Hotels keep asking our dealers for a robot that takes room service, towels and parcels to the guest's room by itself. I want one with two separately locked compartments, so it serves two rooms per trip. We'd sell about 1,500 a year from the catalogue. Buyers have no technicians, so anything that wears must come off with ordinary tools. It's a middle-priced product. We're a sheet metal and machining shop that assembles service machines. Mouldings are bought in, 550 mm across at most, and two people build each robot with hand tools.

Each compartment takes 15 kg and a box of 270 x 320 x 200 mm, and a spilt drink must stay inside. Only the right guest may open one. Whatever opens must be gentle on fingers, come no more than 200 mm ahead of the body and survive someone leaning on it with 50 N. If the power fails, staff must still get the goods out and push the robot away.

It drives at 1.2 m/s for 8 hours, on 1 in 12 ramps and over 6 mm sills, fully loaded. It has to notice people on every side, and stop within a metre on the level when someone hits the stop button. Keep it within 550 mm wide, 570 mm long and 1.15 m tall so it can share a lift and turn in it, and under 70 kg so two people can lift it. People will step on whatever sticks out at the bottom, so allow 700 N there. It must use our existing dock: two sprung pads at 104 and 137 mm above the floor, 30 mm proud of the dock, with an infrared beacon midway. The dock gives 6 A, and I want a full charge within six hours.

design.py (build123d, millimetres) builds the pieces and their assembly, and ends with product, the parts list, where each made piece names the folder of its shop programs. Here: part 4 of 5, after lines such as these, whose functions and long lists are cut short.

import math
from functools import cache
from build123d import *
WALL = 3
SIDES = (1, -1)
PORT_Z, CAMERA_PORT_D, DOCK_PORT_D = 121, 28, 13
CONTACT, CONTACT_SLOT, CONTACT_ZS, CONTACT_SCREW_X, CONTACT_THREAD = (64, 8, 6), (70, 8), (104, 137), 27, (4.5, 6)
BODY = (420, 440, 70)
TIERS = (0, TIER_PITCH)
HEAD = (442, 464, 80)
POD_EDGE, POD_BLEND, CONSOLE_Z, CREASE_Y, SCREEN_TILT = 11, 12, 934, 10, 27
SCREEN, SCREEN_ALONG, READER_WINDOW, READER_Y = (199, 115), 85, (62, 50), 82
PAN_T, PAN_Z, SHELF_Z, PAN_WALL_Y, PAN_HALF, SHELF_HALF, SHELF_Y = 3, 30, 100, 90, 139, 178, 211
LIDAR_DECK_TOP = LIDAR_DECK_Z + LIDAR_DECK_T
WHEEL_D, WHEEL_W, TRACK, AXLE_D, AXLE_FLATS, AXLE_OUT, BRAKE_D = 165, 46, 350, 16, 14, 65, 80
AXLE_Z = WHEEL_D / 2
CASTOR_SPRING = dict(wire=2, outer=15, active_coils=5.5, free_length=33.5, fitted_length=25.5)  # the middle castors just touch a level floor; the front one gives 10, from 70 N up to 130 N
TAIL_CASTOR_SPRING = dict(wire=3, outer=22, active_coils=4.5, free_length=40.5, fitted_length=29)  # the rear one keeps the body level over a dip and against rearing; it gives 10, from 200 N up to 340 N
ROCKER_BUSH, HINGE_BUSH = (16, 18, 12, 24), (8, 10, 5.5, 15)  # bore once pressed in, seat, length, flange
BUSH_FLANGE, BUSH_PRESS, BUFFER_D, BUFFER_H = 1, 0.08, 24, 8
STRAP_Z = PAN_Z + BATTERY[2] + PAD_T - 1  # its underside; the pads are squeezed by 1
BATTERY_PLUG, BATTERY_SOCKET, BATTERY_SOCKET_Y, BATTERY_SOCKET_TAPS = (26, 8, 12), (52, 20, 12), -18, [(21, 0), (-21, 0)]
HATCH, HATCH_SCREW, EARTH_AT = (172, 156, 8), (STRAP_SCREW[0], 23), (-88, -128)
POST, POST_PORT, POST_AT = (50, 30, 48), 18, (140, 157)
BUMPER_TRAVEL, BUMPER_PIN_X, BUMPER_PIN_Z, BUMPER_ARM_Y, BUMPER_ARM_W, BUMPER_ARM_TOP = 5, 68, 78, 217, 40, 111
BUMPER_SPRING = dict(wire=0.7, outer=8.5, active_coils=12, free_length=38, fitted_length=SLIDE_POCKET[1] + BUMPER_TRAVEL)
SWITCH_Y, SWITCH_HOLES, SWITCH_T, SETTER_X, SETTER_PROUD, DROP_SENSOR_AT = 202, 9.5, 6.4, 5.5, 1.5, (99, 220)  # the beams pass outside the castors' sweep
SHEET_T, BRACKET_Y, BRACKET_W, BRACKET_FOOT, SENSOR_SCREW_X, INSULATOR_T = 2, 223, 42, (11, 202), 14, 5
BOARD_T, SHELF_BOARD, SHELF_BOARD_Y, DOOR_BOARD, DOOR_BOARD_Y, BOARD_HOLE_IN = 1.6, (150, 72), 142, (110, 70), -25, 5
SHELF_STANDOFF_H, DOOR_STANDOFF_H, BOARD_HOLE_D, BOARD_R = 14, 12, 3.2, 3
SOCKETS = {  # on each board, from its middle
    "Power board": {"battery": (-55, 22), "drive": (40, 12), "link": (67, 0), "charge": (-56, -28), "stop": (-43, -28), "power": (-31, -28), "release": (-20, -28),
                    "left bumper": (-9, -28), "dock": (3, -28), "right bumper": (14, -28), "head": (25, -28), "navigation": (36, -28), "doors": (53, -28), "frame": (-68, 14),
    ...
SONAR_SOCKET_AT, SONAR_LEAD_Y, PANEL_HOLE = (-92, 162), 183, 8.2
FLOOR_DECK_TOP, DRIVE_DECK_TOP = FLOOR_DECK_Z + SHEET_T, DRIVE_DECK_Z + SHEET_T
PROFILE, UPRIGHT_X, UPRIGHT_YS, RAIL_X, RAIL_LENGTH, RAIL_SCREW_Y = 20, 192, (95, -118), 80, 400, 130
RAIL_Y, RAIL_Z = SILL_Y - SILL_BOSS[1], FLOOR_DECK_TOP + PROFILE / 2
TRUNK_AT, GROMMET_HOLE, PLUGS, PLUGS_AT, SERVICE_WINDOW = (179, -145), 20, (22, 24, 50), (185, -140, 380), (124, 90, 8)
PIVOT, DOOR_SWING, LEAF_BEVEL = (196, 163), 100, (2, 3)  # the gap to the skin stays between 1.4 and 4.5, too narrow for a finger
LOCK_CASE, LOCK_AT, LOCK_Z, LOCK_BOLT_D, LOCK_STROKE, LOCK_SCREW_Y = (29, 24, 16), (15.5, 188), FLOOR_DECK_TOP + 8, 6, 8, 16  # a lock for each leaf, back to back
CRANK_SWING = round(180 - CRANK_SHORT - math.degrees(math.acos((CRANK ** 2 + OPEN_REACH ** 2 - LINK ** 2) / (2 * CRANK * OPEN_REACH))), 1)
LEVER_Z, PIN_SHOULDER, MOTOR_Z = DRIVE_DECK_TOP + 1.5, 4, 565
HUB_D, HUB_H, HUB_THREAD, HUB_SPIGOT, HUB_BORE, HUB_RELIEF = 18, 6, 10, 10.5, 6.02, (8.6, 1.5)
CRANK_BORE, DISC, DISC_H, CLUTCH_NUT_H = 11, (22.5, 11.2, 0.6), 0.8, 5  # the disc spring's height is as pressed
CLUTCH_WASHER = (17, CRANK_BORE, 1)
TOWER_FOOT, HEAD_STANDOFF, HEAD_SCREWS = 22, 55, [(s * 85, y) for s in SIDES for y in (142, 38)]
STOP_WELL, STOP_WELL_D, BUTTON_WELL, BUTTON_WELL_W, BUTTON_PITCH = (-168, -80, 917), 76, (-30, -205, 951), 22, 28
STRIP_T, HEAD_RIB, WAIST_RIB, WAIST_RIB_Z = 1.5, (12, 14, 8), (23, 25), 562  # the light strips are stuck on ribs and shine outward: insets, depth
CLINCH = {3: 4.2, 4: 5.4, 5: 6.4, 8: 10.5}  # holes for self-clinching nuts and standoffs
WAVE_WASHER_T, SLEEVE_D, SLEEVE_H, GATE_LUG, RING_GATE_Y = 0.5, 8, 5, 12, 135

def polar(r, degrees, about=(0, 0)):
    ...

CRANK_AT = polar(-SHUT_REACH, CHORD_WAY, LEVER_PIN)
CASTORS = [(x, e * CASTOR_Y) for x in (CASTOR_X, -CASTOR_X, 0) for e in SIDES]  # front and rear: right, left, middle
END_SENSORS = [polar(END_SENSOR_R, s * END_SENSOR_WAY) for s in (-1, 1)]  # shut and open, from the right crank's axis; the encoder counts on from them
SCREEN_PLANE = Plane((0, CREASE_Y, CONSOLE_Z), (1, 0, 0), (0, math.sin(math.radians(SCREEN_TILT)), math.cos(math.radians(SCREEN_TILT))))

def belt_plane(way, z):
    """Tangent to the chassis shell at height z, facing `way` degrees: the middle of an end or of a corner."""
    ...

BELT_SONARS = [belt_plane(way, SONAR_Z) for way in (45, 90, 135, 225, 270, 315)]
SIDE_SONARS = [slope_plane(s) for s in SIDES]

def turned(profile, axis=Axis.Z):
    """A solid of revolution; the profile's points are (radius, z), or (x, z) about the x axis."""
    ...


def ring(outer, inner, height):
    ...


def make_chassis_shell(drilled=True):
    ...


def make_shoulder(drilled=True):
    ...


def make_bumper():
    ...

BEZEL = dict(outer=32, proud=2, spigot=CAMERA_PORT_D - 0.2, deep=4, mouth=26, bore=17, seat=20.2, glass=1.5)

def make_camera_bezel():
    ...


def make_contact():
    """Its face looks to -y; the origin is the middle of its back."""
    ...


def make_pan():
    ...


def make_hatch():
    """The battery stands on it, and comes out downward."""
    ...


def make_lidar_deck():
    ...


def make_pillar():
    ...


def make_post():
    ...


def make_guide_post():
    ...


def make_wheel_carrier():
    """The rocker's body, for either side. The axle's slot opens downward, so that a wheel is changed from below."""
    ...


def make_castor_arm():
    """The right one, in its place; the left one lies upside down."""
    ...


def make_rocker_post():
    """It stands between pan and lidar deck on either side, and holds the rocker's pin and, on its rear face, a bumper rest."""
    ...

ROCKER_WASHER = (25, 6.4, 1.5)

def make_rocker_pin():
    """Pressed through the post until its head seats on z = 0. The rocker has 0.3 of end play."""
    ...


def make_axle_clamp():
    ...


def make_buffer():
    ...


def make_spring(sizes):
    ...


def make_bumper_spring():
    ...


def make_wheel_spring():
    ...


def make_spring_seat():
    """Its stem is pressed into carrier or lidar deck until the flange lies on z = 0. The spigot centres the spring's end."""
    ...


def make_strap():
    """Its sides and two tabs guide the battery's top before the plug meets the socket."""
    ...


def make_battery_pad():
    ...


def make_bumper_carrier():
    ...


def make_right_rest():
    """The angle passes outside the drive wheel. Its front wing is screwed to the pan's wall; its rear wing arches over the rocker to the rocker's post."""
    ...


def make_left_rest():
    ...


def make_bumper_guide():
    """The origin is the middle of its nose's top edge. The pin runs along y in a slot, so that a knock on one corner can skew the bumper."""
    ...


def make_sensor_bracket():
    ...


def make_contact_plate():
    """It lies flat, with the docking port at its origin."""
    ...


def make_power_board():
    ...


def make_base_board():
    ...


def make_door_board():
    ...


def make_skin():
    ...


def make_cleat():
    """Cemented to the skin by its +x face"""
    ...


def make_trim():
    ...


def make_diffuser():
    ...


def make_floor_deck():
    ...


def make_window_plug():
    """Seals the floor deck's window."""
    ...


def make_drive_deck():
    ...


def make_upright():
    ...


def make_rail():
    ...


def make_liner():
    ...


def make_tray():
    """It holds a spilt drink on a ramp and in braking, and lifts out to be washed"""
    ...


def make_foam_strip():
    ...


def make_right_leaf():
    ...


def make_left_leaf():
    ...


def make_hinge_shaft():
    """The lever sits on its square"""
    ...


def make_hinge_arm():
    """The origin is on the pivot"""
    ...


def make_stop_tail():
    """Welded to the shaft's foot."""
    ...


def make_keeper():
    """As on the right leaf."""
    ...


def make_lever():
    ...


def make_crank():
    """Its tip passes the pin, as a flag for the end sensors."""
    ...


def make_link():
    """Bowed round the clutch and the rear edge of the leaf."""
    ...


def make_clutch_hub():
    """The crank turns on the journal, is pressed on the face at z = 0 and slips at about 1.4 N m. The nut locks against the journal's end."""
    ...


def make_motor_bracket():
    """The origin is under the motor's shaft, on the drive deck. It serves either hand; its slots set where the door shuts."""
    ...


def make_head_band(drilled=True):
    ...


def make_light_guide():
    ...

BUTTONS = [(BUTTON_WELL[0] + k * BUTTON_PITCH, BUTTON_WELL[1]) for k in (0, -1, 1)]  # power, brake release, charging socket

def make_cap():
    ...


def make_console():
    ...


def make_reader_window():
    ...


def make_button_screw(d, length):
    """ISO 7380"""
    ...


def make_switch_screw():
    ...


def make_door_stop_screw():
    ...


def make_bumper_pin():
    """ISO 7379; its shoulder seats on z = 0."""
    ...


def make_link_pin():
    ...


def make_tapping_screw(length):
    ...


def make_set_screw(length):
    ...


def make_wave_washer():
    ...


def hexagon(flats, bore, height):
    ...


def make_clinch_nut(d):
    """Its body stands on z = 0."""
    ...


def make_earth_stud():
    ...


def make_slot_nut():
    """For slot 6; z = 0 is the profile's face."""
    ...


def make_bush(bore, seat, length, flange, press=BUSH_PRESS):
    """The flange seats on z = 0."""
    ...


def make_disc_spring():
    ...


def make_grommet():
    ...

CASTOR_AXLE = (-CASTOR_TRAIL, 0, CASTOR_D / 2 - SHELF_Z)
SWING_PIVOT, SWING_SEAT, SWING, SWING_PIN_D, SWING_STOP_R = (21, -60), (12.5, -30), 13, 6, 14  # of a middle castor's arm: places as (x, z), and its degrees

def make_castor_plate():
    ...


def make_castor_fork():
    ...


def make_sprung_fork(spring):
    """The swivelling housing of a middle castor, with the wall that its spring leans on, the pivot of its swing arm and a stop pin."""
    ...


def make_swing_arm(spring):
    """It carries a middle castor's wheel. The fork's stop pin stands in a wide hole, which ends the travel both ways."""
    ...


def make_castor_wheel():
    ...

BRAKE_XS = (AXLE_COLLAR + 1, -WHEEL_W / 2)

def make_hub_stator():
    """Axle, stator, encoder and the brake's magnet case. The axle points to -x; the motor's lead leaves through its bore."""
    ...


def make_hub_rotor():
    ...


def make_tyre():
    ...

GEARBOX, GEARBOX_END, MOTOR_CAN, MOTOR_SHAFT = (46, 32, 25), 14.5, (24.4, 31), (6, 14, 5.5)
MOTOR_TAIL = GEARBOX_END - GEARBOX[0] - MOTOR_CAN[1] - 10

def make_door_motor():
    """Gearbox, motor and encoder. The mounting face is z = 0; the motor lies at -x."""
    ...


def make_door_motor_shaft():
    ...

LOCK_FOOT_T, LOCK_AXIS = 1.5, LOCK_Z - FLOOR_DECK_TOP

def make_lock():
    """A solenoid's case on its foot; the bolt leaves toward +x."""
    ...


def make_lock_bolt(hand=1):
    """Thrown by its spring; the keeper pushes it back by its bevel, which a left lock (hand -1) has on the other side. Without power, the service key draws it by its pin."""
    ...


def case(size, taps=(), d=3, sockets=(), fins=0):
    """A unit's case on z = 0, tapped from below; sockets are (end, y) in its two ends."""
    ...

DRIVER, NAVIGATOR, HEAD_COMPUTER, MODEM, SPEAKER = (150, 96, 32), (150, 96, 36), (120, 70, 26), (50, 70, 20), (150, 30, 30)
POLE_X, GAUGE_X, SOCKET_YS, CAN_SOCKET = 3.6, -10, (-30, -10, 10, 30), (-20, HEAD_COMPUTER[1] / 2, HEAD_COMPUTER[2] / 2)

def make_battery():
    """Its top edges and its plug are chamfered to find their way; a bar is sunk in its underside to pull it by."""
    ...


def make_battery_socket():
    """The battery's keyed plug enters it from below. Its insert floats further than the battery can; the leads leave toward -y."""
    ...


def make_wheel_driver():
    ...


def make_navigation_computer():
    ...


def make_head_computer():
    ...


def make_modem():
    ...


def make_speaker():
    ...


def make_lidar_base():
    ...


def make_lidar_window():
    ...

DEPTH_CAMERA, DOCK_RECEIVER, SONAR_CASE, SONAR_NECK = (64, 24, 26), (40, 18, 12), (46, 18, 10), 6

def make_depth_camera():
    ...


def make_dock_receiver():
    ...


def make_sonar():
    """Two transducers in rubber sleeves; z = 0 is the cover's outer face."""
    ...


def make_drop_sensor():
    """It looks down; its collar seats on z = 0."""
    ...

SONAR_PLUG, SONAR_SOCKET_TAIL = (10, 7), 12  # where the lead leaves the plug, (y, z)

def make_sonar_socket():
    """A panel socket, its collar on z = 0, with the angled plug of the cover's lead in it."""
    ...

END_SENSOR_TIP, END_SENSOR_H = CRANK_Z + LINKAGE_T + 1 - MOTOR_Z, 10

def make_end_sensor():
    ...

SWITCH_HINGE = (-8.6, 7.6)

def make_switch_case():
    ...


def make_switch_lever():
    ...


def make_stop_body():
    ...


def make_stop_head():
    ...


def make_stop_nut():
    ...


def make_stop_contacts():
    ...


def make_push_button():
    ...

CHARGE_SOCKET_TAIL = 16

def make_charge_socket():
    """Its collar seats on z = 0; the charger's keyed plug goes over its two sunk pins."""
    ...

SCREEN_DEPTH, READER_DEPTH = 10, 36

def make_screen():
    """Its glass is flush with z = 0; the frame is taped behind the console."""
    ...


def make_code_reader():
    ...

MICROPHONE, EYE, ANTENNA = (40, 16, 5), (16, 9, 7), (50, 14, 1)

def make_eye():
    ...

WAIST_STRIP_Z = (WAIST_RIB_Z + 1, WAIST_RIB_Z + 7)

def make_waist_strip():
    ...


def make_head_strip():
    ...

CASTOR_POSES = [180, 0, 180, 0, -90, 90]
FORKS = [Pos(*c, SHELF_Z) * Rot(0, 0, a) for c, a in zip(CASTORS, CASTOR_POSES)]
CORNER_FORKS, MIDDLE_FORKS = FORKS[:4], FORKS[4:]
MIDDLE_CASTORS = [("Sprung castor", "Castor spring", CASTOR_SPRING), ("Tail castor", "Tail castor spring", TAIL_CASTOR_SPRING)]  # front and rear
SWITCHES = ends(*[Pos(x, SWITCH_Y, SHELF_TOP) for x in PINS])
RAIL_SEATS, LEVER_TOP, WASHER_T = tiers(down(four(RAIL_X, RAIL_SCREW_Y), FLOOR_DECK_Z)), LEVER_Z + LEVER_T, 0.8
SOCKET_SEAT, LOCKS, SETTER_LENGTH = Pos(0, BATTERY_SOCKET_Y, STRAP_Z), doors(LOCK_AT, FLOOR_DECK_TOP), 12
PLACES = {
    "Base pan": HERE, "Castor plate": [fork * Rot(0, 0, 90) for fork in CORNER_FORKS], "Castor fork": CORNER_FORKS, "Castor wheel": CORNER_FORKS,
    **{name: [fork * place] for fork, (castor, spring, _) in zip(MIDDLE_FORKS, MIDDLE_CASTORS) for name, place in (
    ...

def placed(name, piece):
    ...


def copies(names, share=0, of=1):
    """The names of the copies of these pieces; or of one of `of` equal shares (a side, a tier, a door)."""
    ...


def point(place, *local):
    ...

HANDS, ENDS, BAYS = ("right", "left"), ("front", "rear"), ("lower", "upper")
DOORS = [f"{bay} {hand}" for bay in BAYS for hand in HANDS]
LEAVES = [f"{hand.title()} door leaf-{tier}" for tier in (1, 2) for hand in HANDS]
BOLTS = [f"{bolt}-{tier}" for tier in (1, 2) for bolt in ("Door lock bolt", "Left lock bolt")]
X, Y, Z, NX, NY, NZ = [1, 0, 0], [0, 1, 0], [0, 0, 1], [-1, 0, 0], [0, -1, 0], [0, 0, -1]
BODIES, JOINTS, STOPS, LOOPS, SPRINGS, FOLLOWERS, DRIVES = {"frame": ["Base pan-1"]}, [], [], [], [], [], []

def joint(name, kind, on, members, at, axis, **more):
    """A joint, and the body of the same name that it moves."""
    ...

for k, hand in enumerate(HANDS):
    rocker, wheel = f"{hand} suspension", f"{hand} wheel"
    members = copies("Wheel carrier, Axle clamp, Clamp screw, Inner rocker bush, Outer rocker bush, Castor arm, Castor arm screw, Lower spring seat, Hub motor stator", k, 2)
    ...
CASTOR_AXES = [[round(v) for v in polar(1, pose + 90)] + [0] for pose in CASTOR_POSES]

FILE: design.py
for k, fork in enumerate(CORNER_FORKS):
    joint(f"swivel {k + 1}", "hinge", f"{HANDS[k // 2]} suspension" if k % 2 else "frame", [f"Castor fork-{k + 1}"], point(fork), Z)
    joint(f"castor {k + 1}", "hinge", f"swivel {k + 1}", [f"Castor wheel-{k + 1}"], point(fork, *CASTOR_AXLE), CASTOR_AXES[k])
for n, (castor, coil, sizes) in enumerate(MIDDLE_CASTORS, len(CORNER_FORKS)):
    fork, spring = FORKS[n], PLACES[coil][0]
    swivel, swing = f"swivel {n + 1}", f"castor swing {n + 1}"
    joint(swivel, "hinge", "frame", copies(f"{castor} fork"), point(fork), Z)
    joint(swing, "hinge", swivel, copies(f"{castor} arm"), point(fork, SWING_PIVOT[0], 0, SWING_PIVOT[1]), CASTOR_AXES[n], range=[0, SWING])
    joint(f"castor {n + 1}", "hinge", swing, copies(f"{castor} wheel"), point(fork, *CASTOR_AXLE), CASTOR_AXES[n])
    STOPS += [{"joint": swing, "at": at, "between": copies(f"{castor} arm, {castor} fork")} for at in (0, SWING)]
    SPRINGS.append({"copy": f"{coil}-1", "from": [swing, point(spring)], "to": [swivel, point(spring, 0, 0, sizes["fitted_length"])]})
for k, end in enumerate(ENDS):
    bumper = f"{end} bumper"
    joint(bumper, "slide", "frame", copies("Bumper, Bumper carrier, Bumper pin, Bumper pin nut, Switch setting screw, Setting screw nut", k, 2), (0, SIDES[k] * BUMPER_ARM_Y, BUMPER_PIN_Z), [0, -SIDES[k], 0], range=[0, BUMPER_TRAVEL])
    STOPS += [{"joint": bumper, "at": at, "between": [moving, f"Bumper guide-{2 * k + 1}"]} for at, moving in ((0, f"Bumper pin-{2 * k + 1}"), (BUMPER_TRAVEL, f"Bumper carrier-{k + 1}"))]
    for n in (2 * k, 2 * k + 1):
        spring = PLACES["Bumper spring"][n]
        SPRINGS.append({"copy": f"Bumper spring-{n + 1}", "from": [bumper, point(spring)], "to": ["frame", point(spring, 0, 0, BUMPER_SPRING["fitted_length"])]})
        joint(f"bumper switch {n + 1}", "hinge", "frame", [f"Bumper switch lever-{n + 1}"], point(SWITCHES[n], *SWITCH_HINGE, SWITCH_T / 2), NZ, range=[0, 10.5])
        FOLLOWERS.append({"joint": f"bumper switch {n + 1}", "between": [f"Bumper switch lever-{n + 1}", f"Switch setting screw-{n + 1}"], "toward": -1})
for k, door in enumerate(DOORS):
    joint(f"{door} lock", "slide", "frame", [BOLTS[k]], point(LOCKS[k], 0, 0, LOCK_AXIS), X if k % 2 else NX, range=[0, LOCK_STROKE])
    DRIVES.append({"joint": f"{door} lock", "by": [f"Door lock-{k + 1}", BOLTS[k]], "rated": 3, "peak": 5, "speed": 80})
for k, door in enumerate(DOORS):
    unlocked = {f"{BAYS[k // 2]} {hand} lock": LOCK_STROKE for hand in HANDS}  # the two locks of a bay are drawn together
    opening, first = (Z, {**unlocked, f"{DOORS[k - 1]} crank": CRANK_SWING}) if k % 2 else (NZ, unlocked)  # the left leaf's lip lies behind the right leaf
    joint(f"{door} crank", "hinge", "frame", copies("Door motor shaft, Clutch hub, Hub set screw, Door crank, Clutch spring, Clutch washer, Clutch nut, Crank pin", k, 4), point(PLACES["Door crank"][k]), opening, range=[0, CRANK_SWING], after=first)
    joint(f"{door} link", "hinge", f"{door} crank", copies("Door link", k, 4), point(PLACES["Crank pin"][k]), opening)
    joint(f"{door} door", "hinge", "frame", [LEAVES[k]] + copies("Door keeper, Keeper screw, Hinge shaft, Hinge arm, Stop tail, Leaf screw, Door lever, Lever washer, Lever screw, Lever pin", k, 4), point(PLACES["Door lever"][k]), opening,
          range=[0, DOOR_SWING], after=first)
    STOPS.append({"joint": f"{door} door", "at": DOOR_SWING, "between": copies("Stop tail, Door stop screw", k, 4)})
    LOOPS.append({"between": [f"{door} link", f"{door} door"], "at": point(PLACES["Lever pin"][k]), "axis": Z})
    DRIVES.append({"joint": f"{door} crank", "by": copies("Door motor, Door motor shaft", k, 4), "rated": 1, "peak": 1.4, "speed": 60, "brake": True})
joint("stop button", "slide", "frame", ["Stop button head-1"], STOP_WELL, NZ, range=[0, 4])  # it latches, and is twisted to let go
SHOW_RUN = 500


def joined(names, to, how):
    """Each copy of these pieces to the copy of `to` that it belongs with."""
    return [[copy, f"{to}-{k + 1}", how] for k in range(len(PLACES[to])) for copy in copies(names, k, len(PLACES[to]))]


JOINS = [
    *joined("Inner rocker bush, Outer rocker bush", "Wheel carrier", "press"), *joined("Rocker pin", "Rocker post", "press"), *joined("Droop buffer, Bump buffer", "Guide post", "press"),
    *joined("Lower spring seat", "Wheel carrier", "press"), *joined("Upper spring seat", "Lidar deck", "press"),
    *joined("Battery pad", "Battery strap", "glue"), *joined("Strap nut, Hatch nut", "Battery strap", "press"), *joined("Bumper", "Bumper carrier", "glue"),
    *joined("Shelf standoff, Castor nut, Rest nut, Sensor bracket nut, Earth stud", "Base pan", "press"),
    *[[plugs, f"Upright-{n}", "glue"] for plugs, n in zip(copies("Harness plugs"), (3, 4, 7, 8))],
    *[[sensor, "Chassis shell-1" if k < len(BELT_SONARS) else "Chassis shoulder-1", "glue"] for k, sensor in enumerate(copies("Ultrasonic sensor"))],  # bedded in silicone
    *joined("Camera bezel", "Chassis shell", "glue"), *joined("Camera window", "Camera bezel", "glue"),
    *joined("Skin cleat", "Skin", "glue"), *joined("Foam strip", "Bay liner", "glue"), *joined("Spill tray", "Bay liner", "rests"), *joined("Waist LED strip", "Waist diffuser", "glue"),
    *joined("Lower hinge bush, Trim nut, Door lock nut, Door stop nut, Window plug", "Floor deck", "press"), *joined("Upper hinge bush, Door board standoff, Motor bracket nut", "Drive deck", "press"),
    *[[grommet, deck, "snap"] for k, deck in enumerate(("Drive deck-1", "Floor deck-2", "Drive deck-2")) for grommet in copies("Grommet", k, 3)],
    *joined("Hinge arm, Stop tail", "Hinge shaft", "weld"),  # TIG, in a jig
    *joined("Head light guide, Microphone array, Face camera, Antenna", "Head band", "glue"), *joined("Head LED strip", "Top cap", "glue"),
    *joined("Touch screen, Code reader", "Console", "glue"), *joined("Reader window", "Code reader", "glue"), *joined("Console", "Top cap", "glue"),
]

# ---------------------------------------------------------------- order of assembly
# Screws into metal go in with thread lock. For service: on a stand, the battery comes out by its handle through its hatch, and a drive wheel after two screws.
# A lock that has failed is drawn with the hooked service key, from behind the trim's hood, through the lidar slot or the slit over the lower drive deck; a pull on the leaf then slips its clutch.
# With its doors set square, a liner slides out after two screws, and bares lock, hinges, harness plugs and the screws of the tier; the lower door board lies under the upper bay's floor.
# The head lifts off after four screws, from the upper bay or from under the console.
# A tier lifts off after eight screws and its harness plugs; unplugged at the sonar socket, the chassis cover then lifts off the base's boards, sensors and drives.
# The lidar deck goes on and comes off with the base on a stand and the wheels hanging; two clamps hold it down against the wheel springs while its screws are out.


def put(names, way=Z, travel=40, share=0, of=1):
    """One step; the pieces come from the side that `way` points to."""
    return {"put": copies(names, share, of), "from": list(way), "travel": travel}


def group(name, steps, **way_in):
    """Built on the bench, then brought in as one."""
    return [{"group": name, "steps": steps}, {"put": [f"@{name}"], **way_in}]


def lowered(name, steps, travel):
    return group(name, steps, **{"from": Z, "travel": travel})


def wheel_steps(k):
    one, outward, inward = dict(share=k, of=2), [SIDES[k], 0, 0], [-SIDES[k], 0, 0]
    bushed = [put("Wheel carrier", **one), put("Inner rocker bush", inward, **one), put("Outer rocker bush", outward, **one), put("Lower spring seat", **one)]
    return [*lowered(f"{HANDS[k]} drive", [
        put("Rocker post", **one), put("Rocker pin", inward, 60, **one), *group(f"{HANDS[k]} carrier", bushed, **{"from": outward, "travel": 50}),
        put("Rocker washer", outward, **one), put("Rocker screw", outward, **one), put("Castor arm", **one), put("Castor arm screw", **one),
        put("Hub motor stator, Hub motor rotor, Tyre", NZ, 140, **one), put("Axle clamp", NZ, **one), put("Clamp screw", NZ, **one)], 220),
        put("Rocker post screw", NZ, **one), put("Droop buffer", Y, 25, **one),
        *lowered(f"{HANDS[k]} post", [put("Guide post", **one), put("Bump buffer", NZ, 110, **one)], 200), put("Guide post screw", NZ, **one)]


def bumper_steps(k):
    one, outward = dict(share=k, of=2), [0, SIDES[k], 0]
    return [put("Bumper spring", outward, **one), *group(f"{ENDS[k]} bumper", [
        put("Bumper carrier", **one), put("Bumper", Z, 100, **one), put("Switch setting screw", outward, **one), put("Setting screw nut", outward, **one)], **{"from": outward, "travel": 250}),
        put("Bumper pin", [0, -SIDES[k], 0], 55, **one), put("Bumper pin nut", outward, **one)]


def door_steps(k):
    """Each leaf is screwed to its hinge and keeper on the bench, and hung with its bolt drawn."""
    one, lift = dict(share=k, of=4), [0, 0, 5.2]
    arms = [{"put": [arm], "from": way, "travel": 80} for arm, way in zip(copies("Hinge arm", k, 4), (NZ, Z))]
    steps = [put("Hinge shaft", **one), *arms, put("Stop tail", NZ, **one), {"put": [LEAVES[k]], "from": Y, "travel": 60}, put("Leaf screw", NY, 20, **one),
             put("Door keeper", NY, **one), put("Keeper screw", NY, **one)]
    return group(f"{DOORS[k]} leaf", steps, path=[lift, [0, 120, 0]], aside={BOLTS[k]: [-SIDES[k % 2] * LOCK_STROKE, 0, 0]})


def door_drive_steps(k):
    one = dict(share=k, of=4)
    return [put("Door lever", **one), put("Lever washer", **one), put("Lever screw", **one), *lowered(f"{DOORS[k]} drive", [
        put("Motor bracket", **one), put("Door motor, Door motor shaft", **one), put("Motor screw", NZ, **one), put("Door end sensor", **one),
        put("Clutch hub", NZ, **one), put("Hub set screw", [SIDES[k % 2], 0, 0], 20, **one), put("Door crank", NZ, **one), put("Clutch spring", NZ, **one), put("Clutch washer", NZ, **one),
        put("Clutch nut", NZ, **one), put("Door link", NZ, **one), put("Crank pin", NZ, **one)], 70), put("Motor bracket screw", **one), put("Lever pin", **one)]

def tier_steps(k):
    one, name = dict(share=k, of=2), BAYS[k]
    cleats = copies("Skin cleat", k, 2)
    floor = [
        put("Floor deck", **one), put("Door lock nut, Door stop nut", NZ, **one), put("Lower hinge bush, Trim nut, Door stop screw, Window plug, Door lock, Door lock bolt, Left lock bolt", **one), put("Door lock screw", **one),
        *[put("Grommet", share=1, of=3)] * k, put("Upright", **one), put("Upright foot screw", NZ, **one), put("Harness plugs", NY, **one),
        *lowered(f"{name} rails", [put("Floor rail", **one), put("Slot nut", Y, 360, **one)], 30), put("Rail washer", NZ, **one), put("Rail screw", NZ, **one),
        *lowered(f"{name} skin", [put("Skin", **one), {"put": cleats[:4], "from": NZ, "travel": 30}, {"put": cleats[4:], "from": Z, "travel": 40}], 300), put("Lower cleat screw", NZ, **one),
        put("Tier trim", NZ, **one), *group("diffuser", [put("Waist diffuser"), put("Waist LED strip", NZ)], **{"from": NZ, "travel": 40}) * k, put("Trim washer", NZ, **one), put("Diffuser screw" if k else "Trim screw", NZ)]
    fittings = [put("Head computer, Modem, Speaker, Head standoff"), put("Head unit screw, Standoff screw", NZ)] if k else [put("Body post", share=1, of=2), put("Post foot screw", NZ, share=1, of=2)]
    roof = [put("Drive deck", **one), put("Door board standoff, Motor bracket nut", NZ, **one), put("Grommet", share=2 * k, of=3), put("Door board", **one), put("Door board screw", **one), *fittings]
    return [*lowered(f"{name} floor", floor, 80), put("Post head screw", **one), put("Bay liner", Z, 300, **one), put("Liner sleeve", Y, **one), put("Liner screw, Foam strip", Y, **one), put("Spill tray", Y, 420, **one),
            *door_steps(2 * k + 1), *door_steps(2 * k), *lowered(f"{name} roof", roof, 40), put("Upper hinge bush, Upright head screw, Upper cleat screw", **one),
            *door_drive_steps(2 * k), *door_drive_steps(2 * k + 1)]


def sonar_steps(numbers):
    planes = BELT_SONARS + SIDE_SONARS
    return [{"put": [f"Ultrasonic sensor-{k + 1}"], "from": list(-planes[k].z_dir), "travel": 20} for k in numbers]


ORDER = [
    put("Base pan"), put("Shelf standoff, Sensor bracket nut, Earth stud", NZ), put("Castor nut, Earth nut"), put("Rest nut", NY, 15), *wheel_steps(0), *wheel_steps(1),
    put("Right bumper rest", X, 170), put("Left bumper rest", NX, 170), put("Rest front screw", Y), put("Rest rear screw", NY),
    put("Bumper guide", NZ), put("Bumper guide screw"), put("Drop sensor"), put("Drop sensor nut", NZ),
    put("Deck pillar"), put("Pillar screw", NZ), put("Bumper switch, Bumper switch lever"), put("Switch screw"), *bumper_steps(0), *bumper_steps(1),
    *lowered("strap", [put("Battery strap"), put("Strap nut, Hatch nut, Battery socket"), put("Battery socket screw, Battery pad", NZ)], 200), put("Strap screw", NZ),
    put("Base board, Power board"), put("Shelf board screw"),
    put("Sensor bracket"), put("Sensor bracket screw"), {"put": ["Depth camera-1"], "path": [[0, -7, 0], [0, 0, 50]]}, put("Camera screw", Y),
    {"put": ["Dock receiver-1"], "path": [[0, 16, 0], [0, 0, 50]]},
    *group("contacts", [put("Contact plate"), put("Charging contact", NY), put("Contact screw", Y)], **{"from": NY, "travel": 40}), put("Contact plate screw", NY),
    put("Castor plate, Castor fork, Castor wheel", NZ, 110), *[put(f"{castor} plate, {castor} fork, {castor} arm, {castor} wheel, {coil}", NZ, 110) for castor, coil, _ in MIDDLE_CASTORS],
    *[{"put": copies("Castor screw", k, len(CASTORS)), "path": [[0, 0, -20], [*polar(12, pose), 0], [0, 0, -90]]} for k, pose in enumerate(CASTOR_POSES)],  # past the axle bolts
    put("Wheel spring", Z, 120),
    *lowered("deck", [put("Lidar deck"), put("Upper spring seat", NZ), put("Body post", of=2), put("Post foot screw", NZ, of=2), put("Lidar, Lidar window, Sonar socket"), put("Lidar screw, Sonar socket nut", NZ),
                      put("Wheel driver, Navigation computer", NZ), put("Unit screw")], 80), put("Lidar deck screw"),
    *group("chassis cover", [put("Chassis shoulder"), *sonar_steps((6, 7)), put("Chassis shell", NZ), put("Shell screw", NZ), *sonar_steps(range(6)),
                             *group("bezel", [put("Camera bezel"), put("Camera window", -belt_plane(90, PORT_Z).z_dir)], **{"from": Y, "travel": 20})], path=[[0, -3.5, 0], [0, 0, 240]]),
    put("Shoulder washer"), put("Shoulder screw"), *tier_steps(0), *tier_steps(1),
    *lowered("head", [
        put("Top cap"), put("Head LED strip", NZ, 70), put("Stop button, Stop button head, Power button, Release button, Charging socket", Z, 60), put("Stop button nut, Button nut", NZ), put("Stop button contacts", NZ),
        *group("band", [put("Head band"), put("Microphone array, Antenna", Y, 8), put("Face camera", NY, 12), put("Head light guide", Z, 70)], **{"from": NZ, "travel": 100}),
        put("Band screw", NZ, 70)], 80), put("Cap washer"), put("Cap screw"),
    *lowered("console", [put("Console"), put("Touch screen", -SCREEN_PLANE.z_dir), put("Code reader", NZ), put("Reader window")], 130),
    put("Battery", NZ, 200), put("Battery hatch", NZ), put("Hatch screw", NZ),
]

# ---------------------------------------------------------------- wiring
# Rails   VSYS    battery 25.6 V, 30 A blade fuse; the dock charges it with 6 A through a 10 A fuse and two 15 A diodes in series, so its contacts are dead off the dock
#                 a lead charger at the socket behind the screen feeds it with 3 A, through a 5 A fuse and a diode of its own, wherever the robot stands
#         VKEY    from the battery ahead of the blade fuse, by a self-resetting fuse of 1.1 A: power button and release button
#         VON     from VSYS by the 16 A main relay; self-resetting fuses to both computers, door boards, base board and brakes
#                 its coil hangs on the power button and a low-charge switch (off at 23.2 V, on at 24.9 V), which leaves about 1 Ah for the release button
#         VDRIVE  from VSYS by the 30 A drive relay: wheel driver 12.5 A (30 A peak, 4 mm2, XT60), door motors 4 A; the controller reads it
#                 first the controller precharges it, for 1 s at most, through the stop button, a transistor and a self-protecting PTC of 56 ohm; a rail that fails to rise is left dead
#         VBRAKE  0.7 A, to lift both brakes: by the controller while the stop button is out, or by the release button while it is held, also with the robot off or its main fuse blown
#         12 V    1 A converter on the base board: ultrasonic sensors, drop sensors, docking receiver;  3.3 V: a converter on the base board and on each door board
#         5 V     USB of the two computers: lidar and depth camera; code reader, microphones, face camera and modem. The screen takes 12 V from the head computer
# Stop    one contact of the stop button drops the drive relay, the other the brakes, whose springs then stop and hold the wheels, as they do whenever power fails
# Loads   hub motors: phases, Hall sensors and encoder in one lead each, to the two 15 A channels of the wheel driver, commanded over CAN; each brake by its own lead to the power board
#         door motors, 0.9 A peak: motor and encoder in one lead each, to the two DRV8871 of their tier's door board; end sensors and light strip go to that board too
#         so do the two locks (0.33 A each) with their bolt switches: the robot leaves only with all bolts thrown, and raises an alarm if one is drawn unbidden
#         front bumper switches, four drop sensors and the RS485 chain of ultrasonic sensors: base board; rear switches, docking receiver and buttons: power board, and on by the link
# CAN     one line from the base board, with stubs to wheel driver, navigation computer and the battery's charge counter, past the door boards to the head computer; terminated at both ends
#         the stubs have JST PH plugs and the three-wire sensors JST XH, so that neither lead fits the other's socket
# Speed   the depth camera sees a stair's edge in time to stop from full speed; drop sensors and bumpers are the last guard, and reversing and docking run at 0.2 m/s
#         the wheels speed up at 0.8 m/s2 and slow down at 1.2, on rated torque at most, and keep their peak for climbing sills and ramps; sills are taken rolling, at 0.3 m/s
#         in an emergency stop the driver brakes each wheel with 6 N m at most, and not at all once the brakes are in: harder braking would throw the robot over its front castors

def cable(d, *corners, finish="black rubber", first_on=None):
    """Straight runs between the corners, each corner rounded to a radius of 6 d, or less where there is no room. With first_on, the first bend rides on that body and the second hangs free."""
    corners = [Vector(c) for c in corners]
    ways = [(b - a).normalized() for a, b in zip(corners, corners[1:])]
    wanted = [0, *(6 * d * math.tan(math.radians(u.get_angle(v)) / 2) for u, v in zip(ways, ways[1:])), 0]
    share = [min(1, ((b - a).length - 1) / (s + t or 1)) for a, b, s, t in zip(corners, corners[1:], wanted, wanted[1:])]
    through = [(corners[0], ways[0])]
    for k in range(1, len(ways)):
        reach = wanted[k] * min(share[k - 1:k + 1])
        through += [(corners[k] - reach * ways[k - 1], ways[k - 1]), (corners[k] + reach * ways[k], ways[k])]
    through.append((corners[-1], ways[-1]))
    bodies = ["frame"] * len(through)
    if first_on:
        del through[3:5]
        bodies[:3] = [first_on] * 3
    return {"d": d, "finish": finish, "through": [[body, [round(v, 2) for v in at], [round(v, 3) for v in way]] for body, (at, way) in zip(bodies, through)]}


def plug(board, socket, z, tier=0, aside=0):
    """From a board's socket straight up to z."""
    x, y, foot = point(PLACES[board][tier], SOCKETS[board][socket][0] + aside, SOCKETS[board][socket][1], BOARD_T + 6)
    return [(x, y, foot), (x, y, z + TIERS[tier])]


def port(unit, size, side, y, out):
    """From `out` beside a unit into its socket."""
    return [point(PLACES[unit][0], side * (size[0] / 2 + x), y, size[2] / 2) for x in (out, -2)]


def riser(d, at, before, after, plugs, **finish):
    """Straight up behind the skin at `at`, parted at the harness plugs of the tiers in `plugs`."""
    runs = [before]
    for z in plugs:
        runs[-1].append((*at, PLUGS_AT[2] + z))
        runs.append([(*at, PLUGS_AT[2] + PLUGS[2] + z)])
    runs[-1] += [(*at, after[0][2]), *after]
    return [cable(d, *run, **finish) for run in runs]


def trunk(d, side, dx, dy, before, after, plugs=TIERS, **finish):
    """From the corners `before` up a rear post, out under the lower liner and up to the corners `after`."""
    post, at, z = (side * POST_AT[0] + dx, dy - POST_AT[1]), (side * TRUNK_AT[0] + dx, TRUNK_AT[1] + dy), FLOOR_DECK_TOP + 10 - side * dx
    return riser(d, at, [*before, (*post, before[-1][2]), (*post, z), (*at, z)], after, plugs, **finish)


def past_spring(side, z):
    """Forward along the rocker's post, then inward round the wheel's spring."""
    return [(side * x, y, z) for x, y in ((115, -37), (101, -12), (101, 30))]


def drive_lead(pole, colour):
    """One of the wheel driver's two supply cores of 4 mm2."""
    x = pole * POLE_X
    z = 156 - x
    return cable(HEAVY_CORE_D, *plug(POWER, "drive", z, aside=x), (112 + x, -148, z), *port(*AT_DRIVER, 1, 10 - pole * DRIVER_POLE_Y, 37 + x), finish=colour)


def lock_lead(tier, side):
    """Coil and switch in one lead: along the rail and round its end, then up through the grommet."""
    rail, behind, x, y, socket = RAIL_X - PROFILE, RAIL_Y - RAIL_LENGTH - 7, TRUNK_AT[0] - 5.7, TRUNK_AT[1], f"{HANDS[side < 0]} lock"
    way = [(LOCK_AT[0] - 9, LOCK_AT[1] - LOCK_CASE[1] / 2, LOCK_Z), (LOCK_AT[0] - 9, 155, LOCK_Z), (rail, 110, 272), (rail, behind, 272), (165, behind, 272), (x, -165, 272),
           (x, -165, 460), (x, y, 510), (x, y, 563), (130, -152, 563), (85, -150, 577)]
    way = [*[(side * a, b, c) for a, b, c in way], (SOCKETS["Door board"][socket][0], -100, 577)]
    return cable(2.5, *[(a, b, c + TIERS[tier]) for a, b, c in way], *plug("Door board", socket, 577, tier)[::-1])


def sonar_port(k, x):
    return [point(PLACES["Ultrasonic sensor"][k], x, 0, -SONAR_NECK - SONAR_CASE[2] - z) for z in (11, 0)]


def switch_lead(k):
    return [point(SWITCHES[k], 0.8, -y, SWITCH_T / 2) for y in (7.5, 20)] + [point(SWITCHES[k], 0.8, -20, 28)]


def door_cables(tier, side):
    hand, (x, y), up_by = HANDS[side < 0], CRANK_AT, TIERS[tier]
    tip, axis = MOTOR_Z + END_SENSOR_H, MOTOR_Z + GEARBOX[2] / 2
    shut, opened = [(x + a, y + b) for a, b in END_SENSORS]
    runs = {"motor": (3.5, 578, [(x + MOTOR_TAIL, y, axis), (65, y, axis)]),
            "shut": (2, 583, [(*shut, tip), (*shut, 584), (140, 76, 584), (70, 58, 583)]),
            "open": (2, 587, [(*opened, tip), (*opened, 587), (48, 126, 587), (46, 44, 587)])}
    return [cable(d, *[(side * a, b, c + up_by) for a, b, c in way], *plug("Door board", f"{hand} {name}", z, tier)[::-1]) for name, (d, z, way) in runs.items()]


POWER, BASE, DOOR, RED, GREY = "Power board", "Base board", "Door board", "red rubber", "grey rubber"
AT_DRIVER, AT_NAVIGATOR, AT_HEAD, AT_MODEM = ("Wheel driver", DRIVER), ("Navigation computer", NAVIGATOR), ("Head computer", HEAD_COMPUTER), ("Modem", MODEM)
BRAKE_X = TRACK / 2 + sum(BRAKE_XS) / 2
SONAR_CHAIN, BATTERY_X, SOCKET_Z = (1, 0, 6, 5, 4, 3, 7, 2), SOCKETS[POWER]["battery"][0], STRAP_Z + SHEET_T + BATTERY_SOCKET[2] / 2
LEAD_RISER = (TRUNK_AT[0] + 4, TRUNK_AT[1])
HEAVY_CORE_D, DRIVER_POLE_Y = 4.5, 2.5
CABLES = [
    *[cable(HEAVY_CORE_D, *plug(POWER, "battery", 166, aside=x), (BATTERY_X + x, -83, 166), (BATTERY_X + x, -83, SOCKET_Z), (BATTERY_X + x, -48 - x, SOCKET_Z), (x, -48 - x, SOCKET_Z),
            (x, BATTERY_SOCKET_Y - BATTERY_PLUG[1] / 2, SOCKET_Z), finish=colour) for x, colour in ((POLE_X, RED), (-POLE_X, "black rubber"))],
    cable(3, *plug(POWER, "gauge", 168), (-66, -83, 168), (-66, -83, SOCKET_Z), (-66, -38, SOCKET_Z), (GAUGE_X, -38, SOCKET_Z), (GAUGE_X, BATTERY_SOCKET_Y - BATTERY_PLUG[1] / 2, SOCKET_Z), finish=GREY),
    cable(3, (-CONTACT_SCREW_X, 1 - BRACKET_Y, CONTACT_ZS[1]), (-CONTACT_SCREW_X, -204, CONTACT_ZS[1]), (-46, -196, 155), *plug(POWER, "charge", 155, aside=2.5)[::-1], finish=RED),
    cable(3, (-CONTACT_SCREW_X, 1 - BRACKET_Y, CONTACT_ZS[0] + 2), (-CONTACT_SCREW_X, -204, CONTACT_ZS[0] + 3), (-58, -198, 150), *plug(POWER, "charge", 150, aside=-2.5)[::-1]),
    cable(2.5, *plug(POWER, "frame", 140), (*EARTH_AT, 140), (*EARTH_AT, SHELF_Z + 10), finish="green rubber"),  # 0 V to the frame, by a ring lug under the nut
    drive_lead(-1, RED), drive_lead(1, "black rubber"),
    *[cable(6, (s * (TRACK / 2 - AXLE_OUT + 5), 0, AXLE_Z), (s * 89, 0, AXLE_Z), (s * 89, 0, 190), (s * 135, -45, 190), *port(*AT_DRIVER, s, -10, 60), first_on=f"{hand} suspension")
      for s, hand in zip(SIDES, HANDS)],
    *[cable(3, (s * BRAKE_X, 0, AXLE_Z + BRAKE_D / 2), (s * BRAKE_X, 0, 145), (s * 136, -45, 178), (s * 128, -128, 160), *plug(POWER, f"{hand} brake", 160)[::-1], first_on=f"{hand} suspension")
      for s, hand in zip(SIDES, HANDS)],
    cable(6, *plug(POWER, "link", 145), (118, -120, 145), *past_spring(1, 145), (108, 100, 145), *plug(BASE, "link", 145)[::-1], finish=GREY),
    cable(4, *plug(POWER, "navigation", 172), (116, -115, 172), *past_spring(1, 200), *port(*AT_NAVIGATOR, 1, 10, 27), finish=RED),
    cable(3, *plug(BASE, "navigation", 163), (112, 151, 163), *port(*AT_NAVIGATOR, 1, -10, 37), finish=GREY),
    cable(3, *plug(BASE, "driver", 150), (-108, 98, 150), *past_spring(-1, 150)[::-1], (-118, -151, 150), *port(*AT_DRIVER, -1, 10, 43), finish=GREY),
    cable(3.5, (0, 0, LIDAR_DECK_TOP), (0, 0, 200), (-94, 60, 200), *port(*AT_NAVIGATOR, -1, 10, 19)),
    cable(3.5, (DEPTH_CAMERA[0] / 2, 203, PORT_Z), (52, 203, PORT_Z), (78, 196, 158), *port(*AT_NAVIGATOR, 1, -30, 30)),
    cable(3, point(PLACES["Dock receiver"][0], 0, 0, DOCK_RECEIVER[2]), (3, -192, PORT_Z), (3, -190, 140), *plug(POWER, "dock", 140)[::-1]),
    *[cable(2, *switch_lead(k), *plug(BASE, f"{hand} bumper", 134)[::-1]) for k, hand in enumerate(HANDS)],
    *[cable(2, *switch_lead(k + 2), (SOCKETS[POWER][f"{hand} bumper"][0], -187, 131), *plug(POWER, f"{hand} bumper", 131)[::-1]) for k, hand in enumerate(HANDS[::-1])],
    *[cable(2.5, point(at, 0, 0, 15), point(at, 0, 0, 39), *plug(BASE, f"{hand} drop", 142)[::-1]) for at, hand in zip(PLACES["Drop sensor"], HANDS)],
    *[cable(2.5, point(at, 0, 0, 15), point(at, 0, 0, 25), (s * DROP_SENSOR_AT[0], -135, 128), (s * 117, -110, 134), *past_spring(s, 134), (s * 105, 90, 134), (SOCKETS[BASE][f"rear {hand} drop"][0], 92, 134),
            *plug(BASE, f"rear {hand} drop", 134)[::-1]) for at, s, hand in zip(PLACES["Drop sensor"][2:], SIDES, HANDS)],
    cable(2.5, *plug(BASE, "sonar", 160), (*SONAR_SOCKET_AT, 160), (*SONAR_SOCKET_AT, LIDAR_DECK_TOP - SONAR_SOCKET_TAIL), finish=GREY),
    cable(2.5, point(PLACES["Sonar socket"][0], 0, *SONAR_PLUG), *[(SONAR_SOCKET_AT[0], SONAR_LEAD_Y, z) for z in (LIDAR_DECK_TOP + SONAR_PLUG[1], 174)], *sonar_port(SONAR_CHAIN[0], 12), finish=GREY),
    *[cable(2.5, *sonar_port(a, -12)[::-1], *sonar_port(b, 12), finish=GREY) for a, b in zip(SONAR_CHAIN, SONAR_CHAIN[1:])],
    *trunk(5, 1, 0, -3, plug(POWER, "doors", 148), [(100, -140, 562), (60, -85, 581), *plug(DOOR, "trunk in", 581)[::-1]], TIERS[:1], finish=GREY),
    *riser(5, (TRUNK_AT[0], TRUNK_AT[1] - 3), [*plug(DOOR, "trunk out", 581), (50, -150, 573), (TRUNK_AT[0], TRUNK_AT[1] - 3, 573)], plug(DOOR, "trunk in", 581, 1)[::-1], TIERS[1:], finish=GREY),
    cable(3, *plug(DOOR, "trunk out", 580, 1), (CAN_SOCKET[0], -68, 906), *[point(PLACES["Head computer"][0], CAN_SOCKET[0], CAN_SOCKET[1] + y, CAN_SOCKET[2]) for y in (19, -2)], finish=GREY),
    *trunk(4, 1, 0, 3, [*plug(POWER, "head", 138), (60, -150, 138), (95, -140, 134)], [(150, -142, 888), *port(*AT_HEAD, 1, -22.5, 40)], finish=RED),
    *trunk(4, -1, 2.5, 2.5, [*port(*AT_NAVIGATOR, -1, -10, 31)[::-1], *past_spring(-1, 200)[::-1], (-120, -110, 178)], [(-150, -138, 890), *port(*AT_HEAD, -1, -7.5, 40)], finish="blue rubber"),
    *trunk(3, -1, -2.5, 2.5, plug(POWER, "stop", 164), [(STOP_WELL[0] - 4.4, STOP_WELL[1] - 6.6, STOP_WELL[2] - 31)], finish=RED),
    *trunk(3, -1, 2.5, -2.5, plug(POWER, "power", 170), [(-90, -165, 908), (BUTTONS[0][0], -180, 908), (*BUTTONS[0], 921)]),
    *trunk(3, -1, -2.5, -2.5, [*plug(POWER, "release", 158), (-50, -158, 158)], [(-90, -172, 915), (BUTTONS[1][0], -185, 915), (*BUTTONS[1], 921)]),
    *riser(4, LEAD_RISER, [*plug(POWER, "lead", 174), (-20, -160, 174), *[(POST_AT[0] - 4, -POST_AT[1], z) for z in (174, 281)], (*LEAD_RISER, 281)],
           [(100, -170, 910), (*BUTTONS[2], 910), (*BUTTONS[2], BUTTON_WELL[2] - CHARGE_SOCKET_TAIL)], TIERS, finish=RED),
    *[lock_lead(tier, side) for tier in (0, 1) for side in SIDES],
    *[lead for tier in (0, 1) for side in SIDES for lead in door_cables(tier, side)],
    cable(2.5, *plug(DOOR, "light", 572), *[(SOCKETS[DOOR]["light"][0], WAIST_RIB[0] - STRIP_T / 2 - BODY[1] / 2, z) for z in (551, WAIST_STRIP_Z[0])]),
    cable(2.5, *plug(DOOR, "light", 586, 1), (-150, 20, 895), *[(HEAD_RIB[0] - STRIP_T / 2 - HEAD[0] / 2, 20, z) for z in (895, 908)]),
    cable(4, *[point(PLACES["Touch screen"][0], 88, -25, -WALL - SCREEN_DEPTH - z) for z in (0, 30)], *port(*AT_HEAD, 1, 7.5, 28)),
    cable(3, (25, READER_Y, CONSOLE_Z - WALL - READER_DEPTH), (25, READER_Y, 877), (68, 40, 877), *port(*AT_HEAD, 1, 22.5, 18)),
    cable(3, *port(*AT_MODEM, 1, -15, 15)[::-1], *port(*AT_HEAD, 1, -7.5, 98)),
    cable(1.5, *port(*AT_MODEM, -1, -15, 9)[::-1], (84, -62, 922), (104, -120, 925), (70, -190, 922), point(PLACES["Antenna"][0], -20, 0, 1)),
    cable(2.5, (-68, -177, 885), (-68, -166, 885), *port(*AT_HEAD, -1, -22.5, 20)),
    cable(2.5, point(PLACES["Microphone array"][0], MICROPHONE[0] / 2, 0, 3.5), (-80, -223, 930), (-80, -185, 926), (-88, -120, 915), *port(*AT_HEAD, -1, 7.5, 28)),
    cable(2.5, *[point(PLACES["Face camera"][0], 0, 0, EYE[2] + z) for z in (0, 18)], (-30, 160, 877), (-68, 110, 877), *port(*AT_HEAD, -1, 22.5, 16)),
]


if __name__ == "__main__":
    assembly = Compound(children=[
        *placed("Base pan", make_pan()),  # Base pan
        *placed("Castor plate", make_castor_plate()),  # Castor plate
        *placed("Castor fork", make_castor_fork()),  # Castor fork
        *placed("Castor wheel", make_castor_wheel()),  # Castor wheel
        *placed("Sprung castor plate", make_castor_plate()),  # Sprung castor plate
        *placed("Sprung castor fork", make_sprung_fork(CASTOR_SPRING)),  # Sprung castor fork
        *placed("Sprung castor arm", make_swing_arm(CASTOR_SPRING)),  # Sprung castor arm
        *placed("Sprung castor wheel", make_castor_wheel()),  # Sprung castor wheel
        *placed("Castor spring", make_spring(CASTOR_SPRING)),  # Castor spring
        *placed("Tail castor plate", make_castor_plate()),  # Tail castor plate
        *placed("Tail castor fork", make_sprung_fork(TAIL_CASTOR_SPRING)),  # Tail castor fork
        *placed("Tail castor arm", make_swing_arm(TAIL_CASTOR_SPRING)),  # Tail castor arm
        *placed("Tail castor wheel", make_castor_wheel()),  # Tail castor wheel
        *placed("Tail castor spring", make_spring(TAIL_CASTOR_SPRING)),  # Tail castor spring
        *placed("Castor screw", make_button_screw(8, 12)),  # Castor screw
        *placed("Castor nut", make_clinch_nut(8)),  # Castor nut
        *placed("Earth stud", make_earth_stud()),  # Earth stud
        *placed("Earth nut", hexagon(7, 4, 3.2)),  # Earth nut
        *placed("Hub motor stator", make_hub_stator()),  # Hub motor stator
        *placed("Hub motor rotor", make_hub_rotor()),  # Hub motor rotor
        *placed("Tyre", make_tyre()),  # Tyre
        *placed("Wheel carrier", make_wheel_carrier()),  # Wheel carrier
        *placed("Axle clamp", make_axle_clamp()),  # Axle clamp
        *placed("Clamp screw", make_button_screw(6, 20)),  # Clamp screw
        *placed("Castor arm", make_castor_arm()),  # Castor arm
        *placed("Castor arm screw", make_button_screw(6, 20)),  # Castor arm screw
        *placed("Rocker post", make_rocker_post()),  # Rocker post
        *placed("Rocker post screw", make_button_screw(6, 16)),  # Rocker post screw
        *placed("Rocker pin", make_rocker_pin()),  # Rocker pin
        *placed("Rocker washer", ring(*ROCKER_WASHER)),  # Rocker washer
        *placed("Rocker screw", make_button_screw(6, 16)),  # Rocker screw
        *placed("Inner rocker bush", make_bush(*ROCKER_BUSH, press=BUSH_PRESS / 2)),  # Inner rocker bush
        *placed("Outer rocker bush", make_bush(*ROCKER_BUSH, press=BUSH_PRESS / 2)),  # Outer rocker bush
        *placed("Guide post", make_guide_post()),  # Guide post
        *placed("Droop buffer", make_buffer()),  # Droop buffer
        *placed("Bump buffer", make_buffer()),  # Bump buffer
        *placed("Guide post screw", make_button_screw(6, 16)),  # Guide post screw
        *placed("Lower spring seat", make_spring_seat()),  # Lower spring seat
        *placed("Wheel spring", make_wheel_spring()),  # Wheel spring
        *placed("Upper spring seat", make_spring_seat()),  # Upper spring seat
        *placed("Battery", make_battery()),  # Battery
        *placed("Battery pad", make_battery_pad()),  # Battery pad
        *placed("Battery strap", make_strap()),  # Battery strap
        *placed("Strap screw", make_button_screw(4, 8)),  # Strap screw
        *placed("Strap nut", make_clinch_nut(4)),  # Strap nut
        *placed("Battery socket", make_battery_socket()),  # Battery socket
        *placed("Battery socket screw", make_button_screw(3, 6)),  # Battery socket screw
        *placed("Battery hatch", make_hatch()),  # Battery hatch
        *placed("Hatch screw", make_button_screw(4, 10)),  # Hatch screw
        *placed("Hatch nut", make_clinch_nut(4)),  # Hatch nut
        *placed("Bumper", make_bumper()),  # Bumper
        *placed("Bumper carrier", make_bumper_carrier()),  # Bumper carrier
        *placed("Right bumper rest", make_right_rest()),  # Right bumper rest
        *placed("Left bumper rest", make_left_rest()),  # Left bumper rest
        *placed("Rest nut", make_clinch_nut(8)),  # Rest nut
        *placed("Rest front screw", make_button_screw(8, 12)),  # Rest front screw
        *placed("Rest rear screw", make_button_screw(6, 16)),  # Rest rear screw
        *placed("Bumper guide", make_bumper_guide()),  # Bumper guide
        *placed("Bumper guide screw", make_tapping_screw(13)),  # Bumper guide screw
        *placed("Bumper pin", make_bumper_pin()),  # Bumper pin
        *placed("Bumper pin nut", hexagon(13, 8, 6.8)),  # Bumper pin nut
        *placed("Switch setting screw", make_set_screw(SETTER_LENGTH)),  # Switch setting screw
        *placed("Setting screw nut", hexagon(5.5, 3, 2.4)),  # Setting screw nut
        *placed("Bumper spring", make_bumper_spring()),  # Bumper spring
        *placed("Bumper switch", make_switch_case()),  # Bumper switch
        *placed("Bumper switch lever", make_switch_lever()),  # Bumper switch lever
        *placed("Switch screw", make_switch_screw()),  # Switch screw
        *placed("Drop sensor", make_drop_sensor()),  # Drop sensor
        *placed("Drop sensor nut", hexagon(13, 8, 4)),  # Drop sensor nut
        *placed("Sensor bracket", make_sensor_bracket()),  # Sensor bracket
        *placed("Sensor bracket screw", make_button_screw(4, 8)),  # Sensor bracket screw
        *placed("Sensor bracket nut", make_clinch_nut(4)),  # Sensor bracket nut
        *placed("Depth camera", make_depth_camera()),  # Depth camera
        *placed("Camera screw", make_button_screw(3, 6)),  # Camera screw
        *placed("Dock receiver", make_dock_receiver()),  # Dock receiver
        *placed("Contact plate", make_contact_plate()),  # Contact plate
        *placed("Contact plate screw", make_button_screw(3, 12)),  # Contact plate screw
        *placed("Charging contact", make_contact()),  # Charging contact
        *placed("Contact screw", make_button_screw(3, 8)),  # Contact screw
        *placed("Shelf standoff", ring(CLINCH[3], 3, SHELF_STANDOFF_H)),  # Shelf standoff
        *placed("Base board", make_base_board()),  # Base board
        *placed("Power board", make_power_board()),  # Power board
        *placed("Shelf board screw", make_button_screw(3, 6)),  # Shelf board screw
        *placed("Deck pillar", make_pillar()),  # Deck pillar
        *placed("Pillar screw", make_button_screw(6, 16)),  # Pillar screw
        *placed("Lidar deck", make_lidar_deck()),  # Lidar deck
        *placed("Lidar deck screw", make_button_screw(6, 16)),  # Lidar deck screw
        *placed("Sonar socket", make_sonar_socket()),  # Sonar socket
        *placed("Sonar socket nut", hexagon(13, 8, 4)),  # Sonar socket nut
        *placed("Wheel driver", make_wheel_driver()),  # Wheel driver
        *placed("Navigation computer", make_navigation_computer()),  # Navigation computer
        *placed("Unit screw", make_button_screw(4, 10)),  # Unit screw
        *placed("Lidar", make_lidar_base()),  # Lidar
        *placed("Lidar window", make_lidar_window()),  # Lidar window
        *placed("Lidar screw", make_button_screw(3, 8)),  # Lidar screw
        *placed("Body post", make_post()),  # Body post
        *placed("Post foot screw", make_button_screw(6, 16)),  # Post foot screw
        *placed("Post head screw", make_button_screw(6, 16)),  # Post head screw
        *placed("Chassis shell", make_chassis_shell()),  # Chassis shell
        *placed("Chassis shoulder", make_shoulder()),  # Chassis shoulder
        *placed("Shell screw", make_tapping_screw(13)),  # Shell screw
        *placed("Shoulder washer", make_wave_washer()),  # Shoulder washer
        *placed("Shoulder screw", make_button_screw(4, 8)),  # Shoulder screw
        *placed("Ultrasonic sensor", make_sonar()),  # Ultrasonic sensor
        *placed("Camera bezel", make_camera_bezel()),  # Camera bezel
        *placed("Camera window", turned([(0, 0), (10, 0), (10, BEZEL["glass"]), (0, BEZEL["glass"])])),  # Camera window
        *placed("Floor deck", make_floor_deck()),  # Floor deck
        *placed("Drive deck", make_drive_deck()),  # Drive deck
        *placed("Tier trim", make_trim()),  # Tier trim
        *placed("Waist diffuser", make_diffuser()),  # Waist diffuser

        *placed("Waist LED strip", make_waist_strip()),  # Waist LED strip
        *placed("Trim washer", make_wave_washer()),  # Trim washer
        *placed("Trim screw", make_button_screw(4, 20)),  # Trim screw
        *placed("Diffuser screw", make_button_screw(4, 25)),  # Diffuser screw
        *placed("Trim nut", make_clinch_nut(4)),  # Trim nut
        *placed("Harness plugs", case(PLUGS)),  # Harness plugs
        *placed("Upright", make_upright()),  # Upright
        *placed("Upright foot screw", make_button_screw(6, 16)),  # Upright foot screw
        *placed("Upright head screw", make_button_screw(6, 16)),  # Upright head screw
        *placed("Floor rail", make_rail()),  # Floor rail
        *placed("Slot nut", make_slot_nut()),  # Slot nut
        *placed("Rail washer", ring(9, 4.3, WASHER_T)),  # Rail washer
        *placed("Rail screw", make_button_screw(4, 8)),  # Rail screw
        *placed("Skin", make_skin()),  # Skin
        *placed("Skin cleat", make_cleat()),  # Skin cleat
        *placed("Lower cleat screw", make_tapping_screw(13)),  # Lower cleat screw
        *placed("Upper cleat screw", make_tapping_screw(13)),  # Upper cleat screw
        *placed("Bay liner", make_liner()),  # Bay liner
        *placed("Liner sleeve", ring(SLEEVE_D, 6.3, SLEEVE_H)),  # Liner sleeve
        *placed("Liner screw", make_button_screw(6, 16)),  # Liner screw
        *placed("Foam strip", make_foam_strip()),  # Foam strip
        *placed("Spill tray", make_tray()),  # Spill tray
        *placed("Window plug", make_window_plug()),  # Window plug
        *placed("Grommet", make_grommet()),  # Grommet
        *placed("Lower hinge bush", make_bush(*HINGE_BUSH)),  # Lower hinge bush
        *placed("Upper hinge bush", make_bush(*HINGE_BUSH)),  # Upper hinge bush
        *placed("Right door leaf", make_right_leaf()),  # Right door leaf
        *placed("Left door leaf", make_left_leaf()),  # Left door leaf
        *placed("Hinge shaft", make_hinge_shaft()),  # Hinge shaft
        *placed("Hinge arm", make_hinge_arm()),  # Hinge arm
        *placed("Stop tail", make_stop_tail()),  # Stop tail
        *placed("Door stop screw", make_door_stop_screw()),  # Door stop screw
        *placed("Door stop nut", make_clinch_nut(5)),  # Door stop nut
        *placed("Leaf screw", make_tapping_screw(13)),  # Leaf screw
        *placed("Door keeper", make_keeper()),  # Door keeper
        *placed("Keeper screw", make_tapping_screw(13)),  # Keeper screw
        *placed("Door lock", make_lock()),  # Door lock
        *placed("Door lock bolt", make_lock_bolt()),  # Door lock bolt
        *placed("Left lock bolt", make_lock_bolt(-1)),  # Left lock bolt
        *placed("Door lock screw", make_button_screw(3, 6)),  # Door lock screw
        *placed("Door lock nut", make_clinch_nut(3)),  # Door lock nut
        *placed("Door lever", make_lever()),  # Door lever
        *placed("Lever washer", ring(9, 3.2, WASHER_T)),  # Lever washer
        *placed("Lever screw", make_button_screw(3, 6)),  # Lever screw
        *placed("Door link", make_link()),  # Door link
        *placed("Lever pin", make_link_pin()),  # Lever pin
        *placed("Crank pin", make_link_pin()),  # Crank pin
        *placed("Door crank", make_crank()),  # Door crank
        *placed("Clutch hub", make_clutch_hub()),  # Clutch hub
        *placed("Clutch spring", make_disc_spring()),  # Clutch spring
        *placed("Clutch washer", ring(*CLUTCH_WASHER)),  # Clutch washer
        *placed("Clutch nut", hexagon(17, HUB_THREAD, CLUTCH_NUT_H)),  # Clutch nut
        *placed("Hub set screw", make_set_screw(5)),  # Hub set screw
        *placed("Door motor", make_door_motor()),  # Door motor
        *placed("Door motor shaft", make_door_motor_shaft()),  # Door motor shaft
        *placed("Motor screw", make_button_screw(3, 6)),  # Motor screw
        *placed("Motor bracket", make_motor_bracket()),  # Motor bracket
        *placed("Motor bracket screw", make_button_screw(4, 8)),  # Motor bracket screw
        *placed("Motor bracket nut", make_clinch_nut(4)),  # Motor bracket nut
        *placed("Door end sensor", make_end_sensor()),  # Door end sensor
        *placed("Door board standoff", ring(CLINCH[3], 3, DOOR_STANDOFF_H)),  # Door board standoff
        *placed("Door board", make_door_board()),  # Door board
        *placed("Door board screw", make_button_screw(3, 6)),  # Door board screw
        *placed("Head computer", make_head_computer()),  # Head computer
        *placed("Modem", make_modem()),  # Modem
        *placed("Speaker", make_speaker()),  # Speaker
        *placed("Head unit screw", make_button_screw(3, 6)),  # Head unit screw
        *placed("Head standoff", hexagon(7, 4, HEAD_STANDOFF)),  # Head standoff
        *placed("Standoff screw", make_button_screw(4, 10)),  # Standoff screw
        *placed("Cap washer", make_wave_washer()),  # Cap washer
        *placed("Cap screw", make_button_screw(4, 10)),  # Cap screw
        *placed("Head band", make_head_band()),  # Head band
        *placed("Head light guide", make_light_guide()),  # Head light guide
        *placed("Head LED strip", make_head_strip()),  # Head LED strip
        *placed("Top cap", make_cap()),  # Top cap
        *placed("Band screw", make_tapping_screw(13)),  # Band screw
        *placed("Microphone array", case(MICROPHONE)),  # Microphone array
        *placed("Face camera", make_eye()),  # Face camera
        *placed("Antenna", case(ANTENNA)),  # Antenna
        *placed("Stop button", make_stop_body()),  # Stop button
        *placed("Stop button head", make_stop_head()),  # Stop button head
        *placed("Stop button contacts", make_stop_contacts()),  # Stop button contacts
        *placed("Stop button nut", make_stop_nut()),  # Stop button nut
        *placed("Power button", make_push_button()),  # Power button
        *placed("Release button", make_push_button()),  # Release button
        *placed("Charging socket", make_charge_socket()),  # Charging socket
        *placed("Button nut", hexagon(18, 16, 3)),  # Button nut
        *placed("Console", make_console()),  # Console
        *placed("Touch screen", make_screen()),  # Touch screen
        *placed("Code reader", make_code_reader()),  # Code reader
        *placed("Reader window", make_reader_window()),  # Reader window
    ])
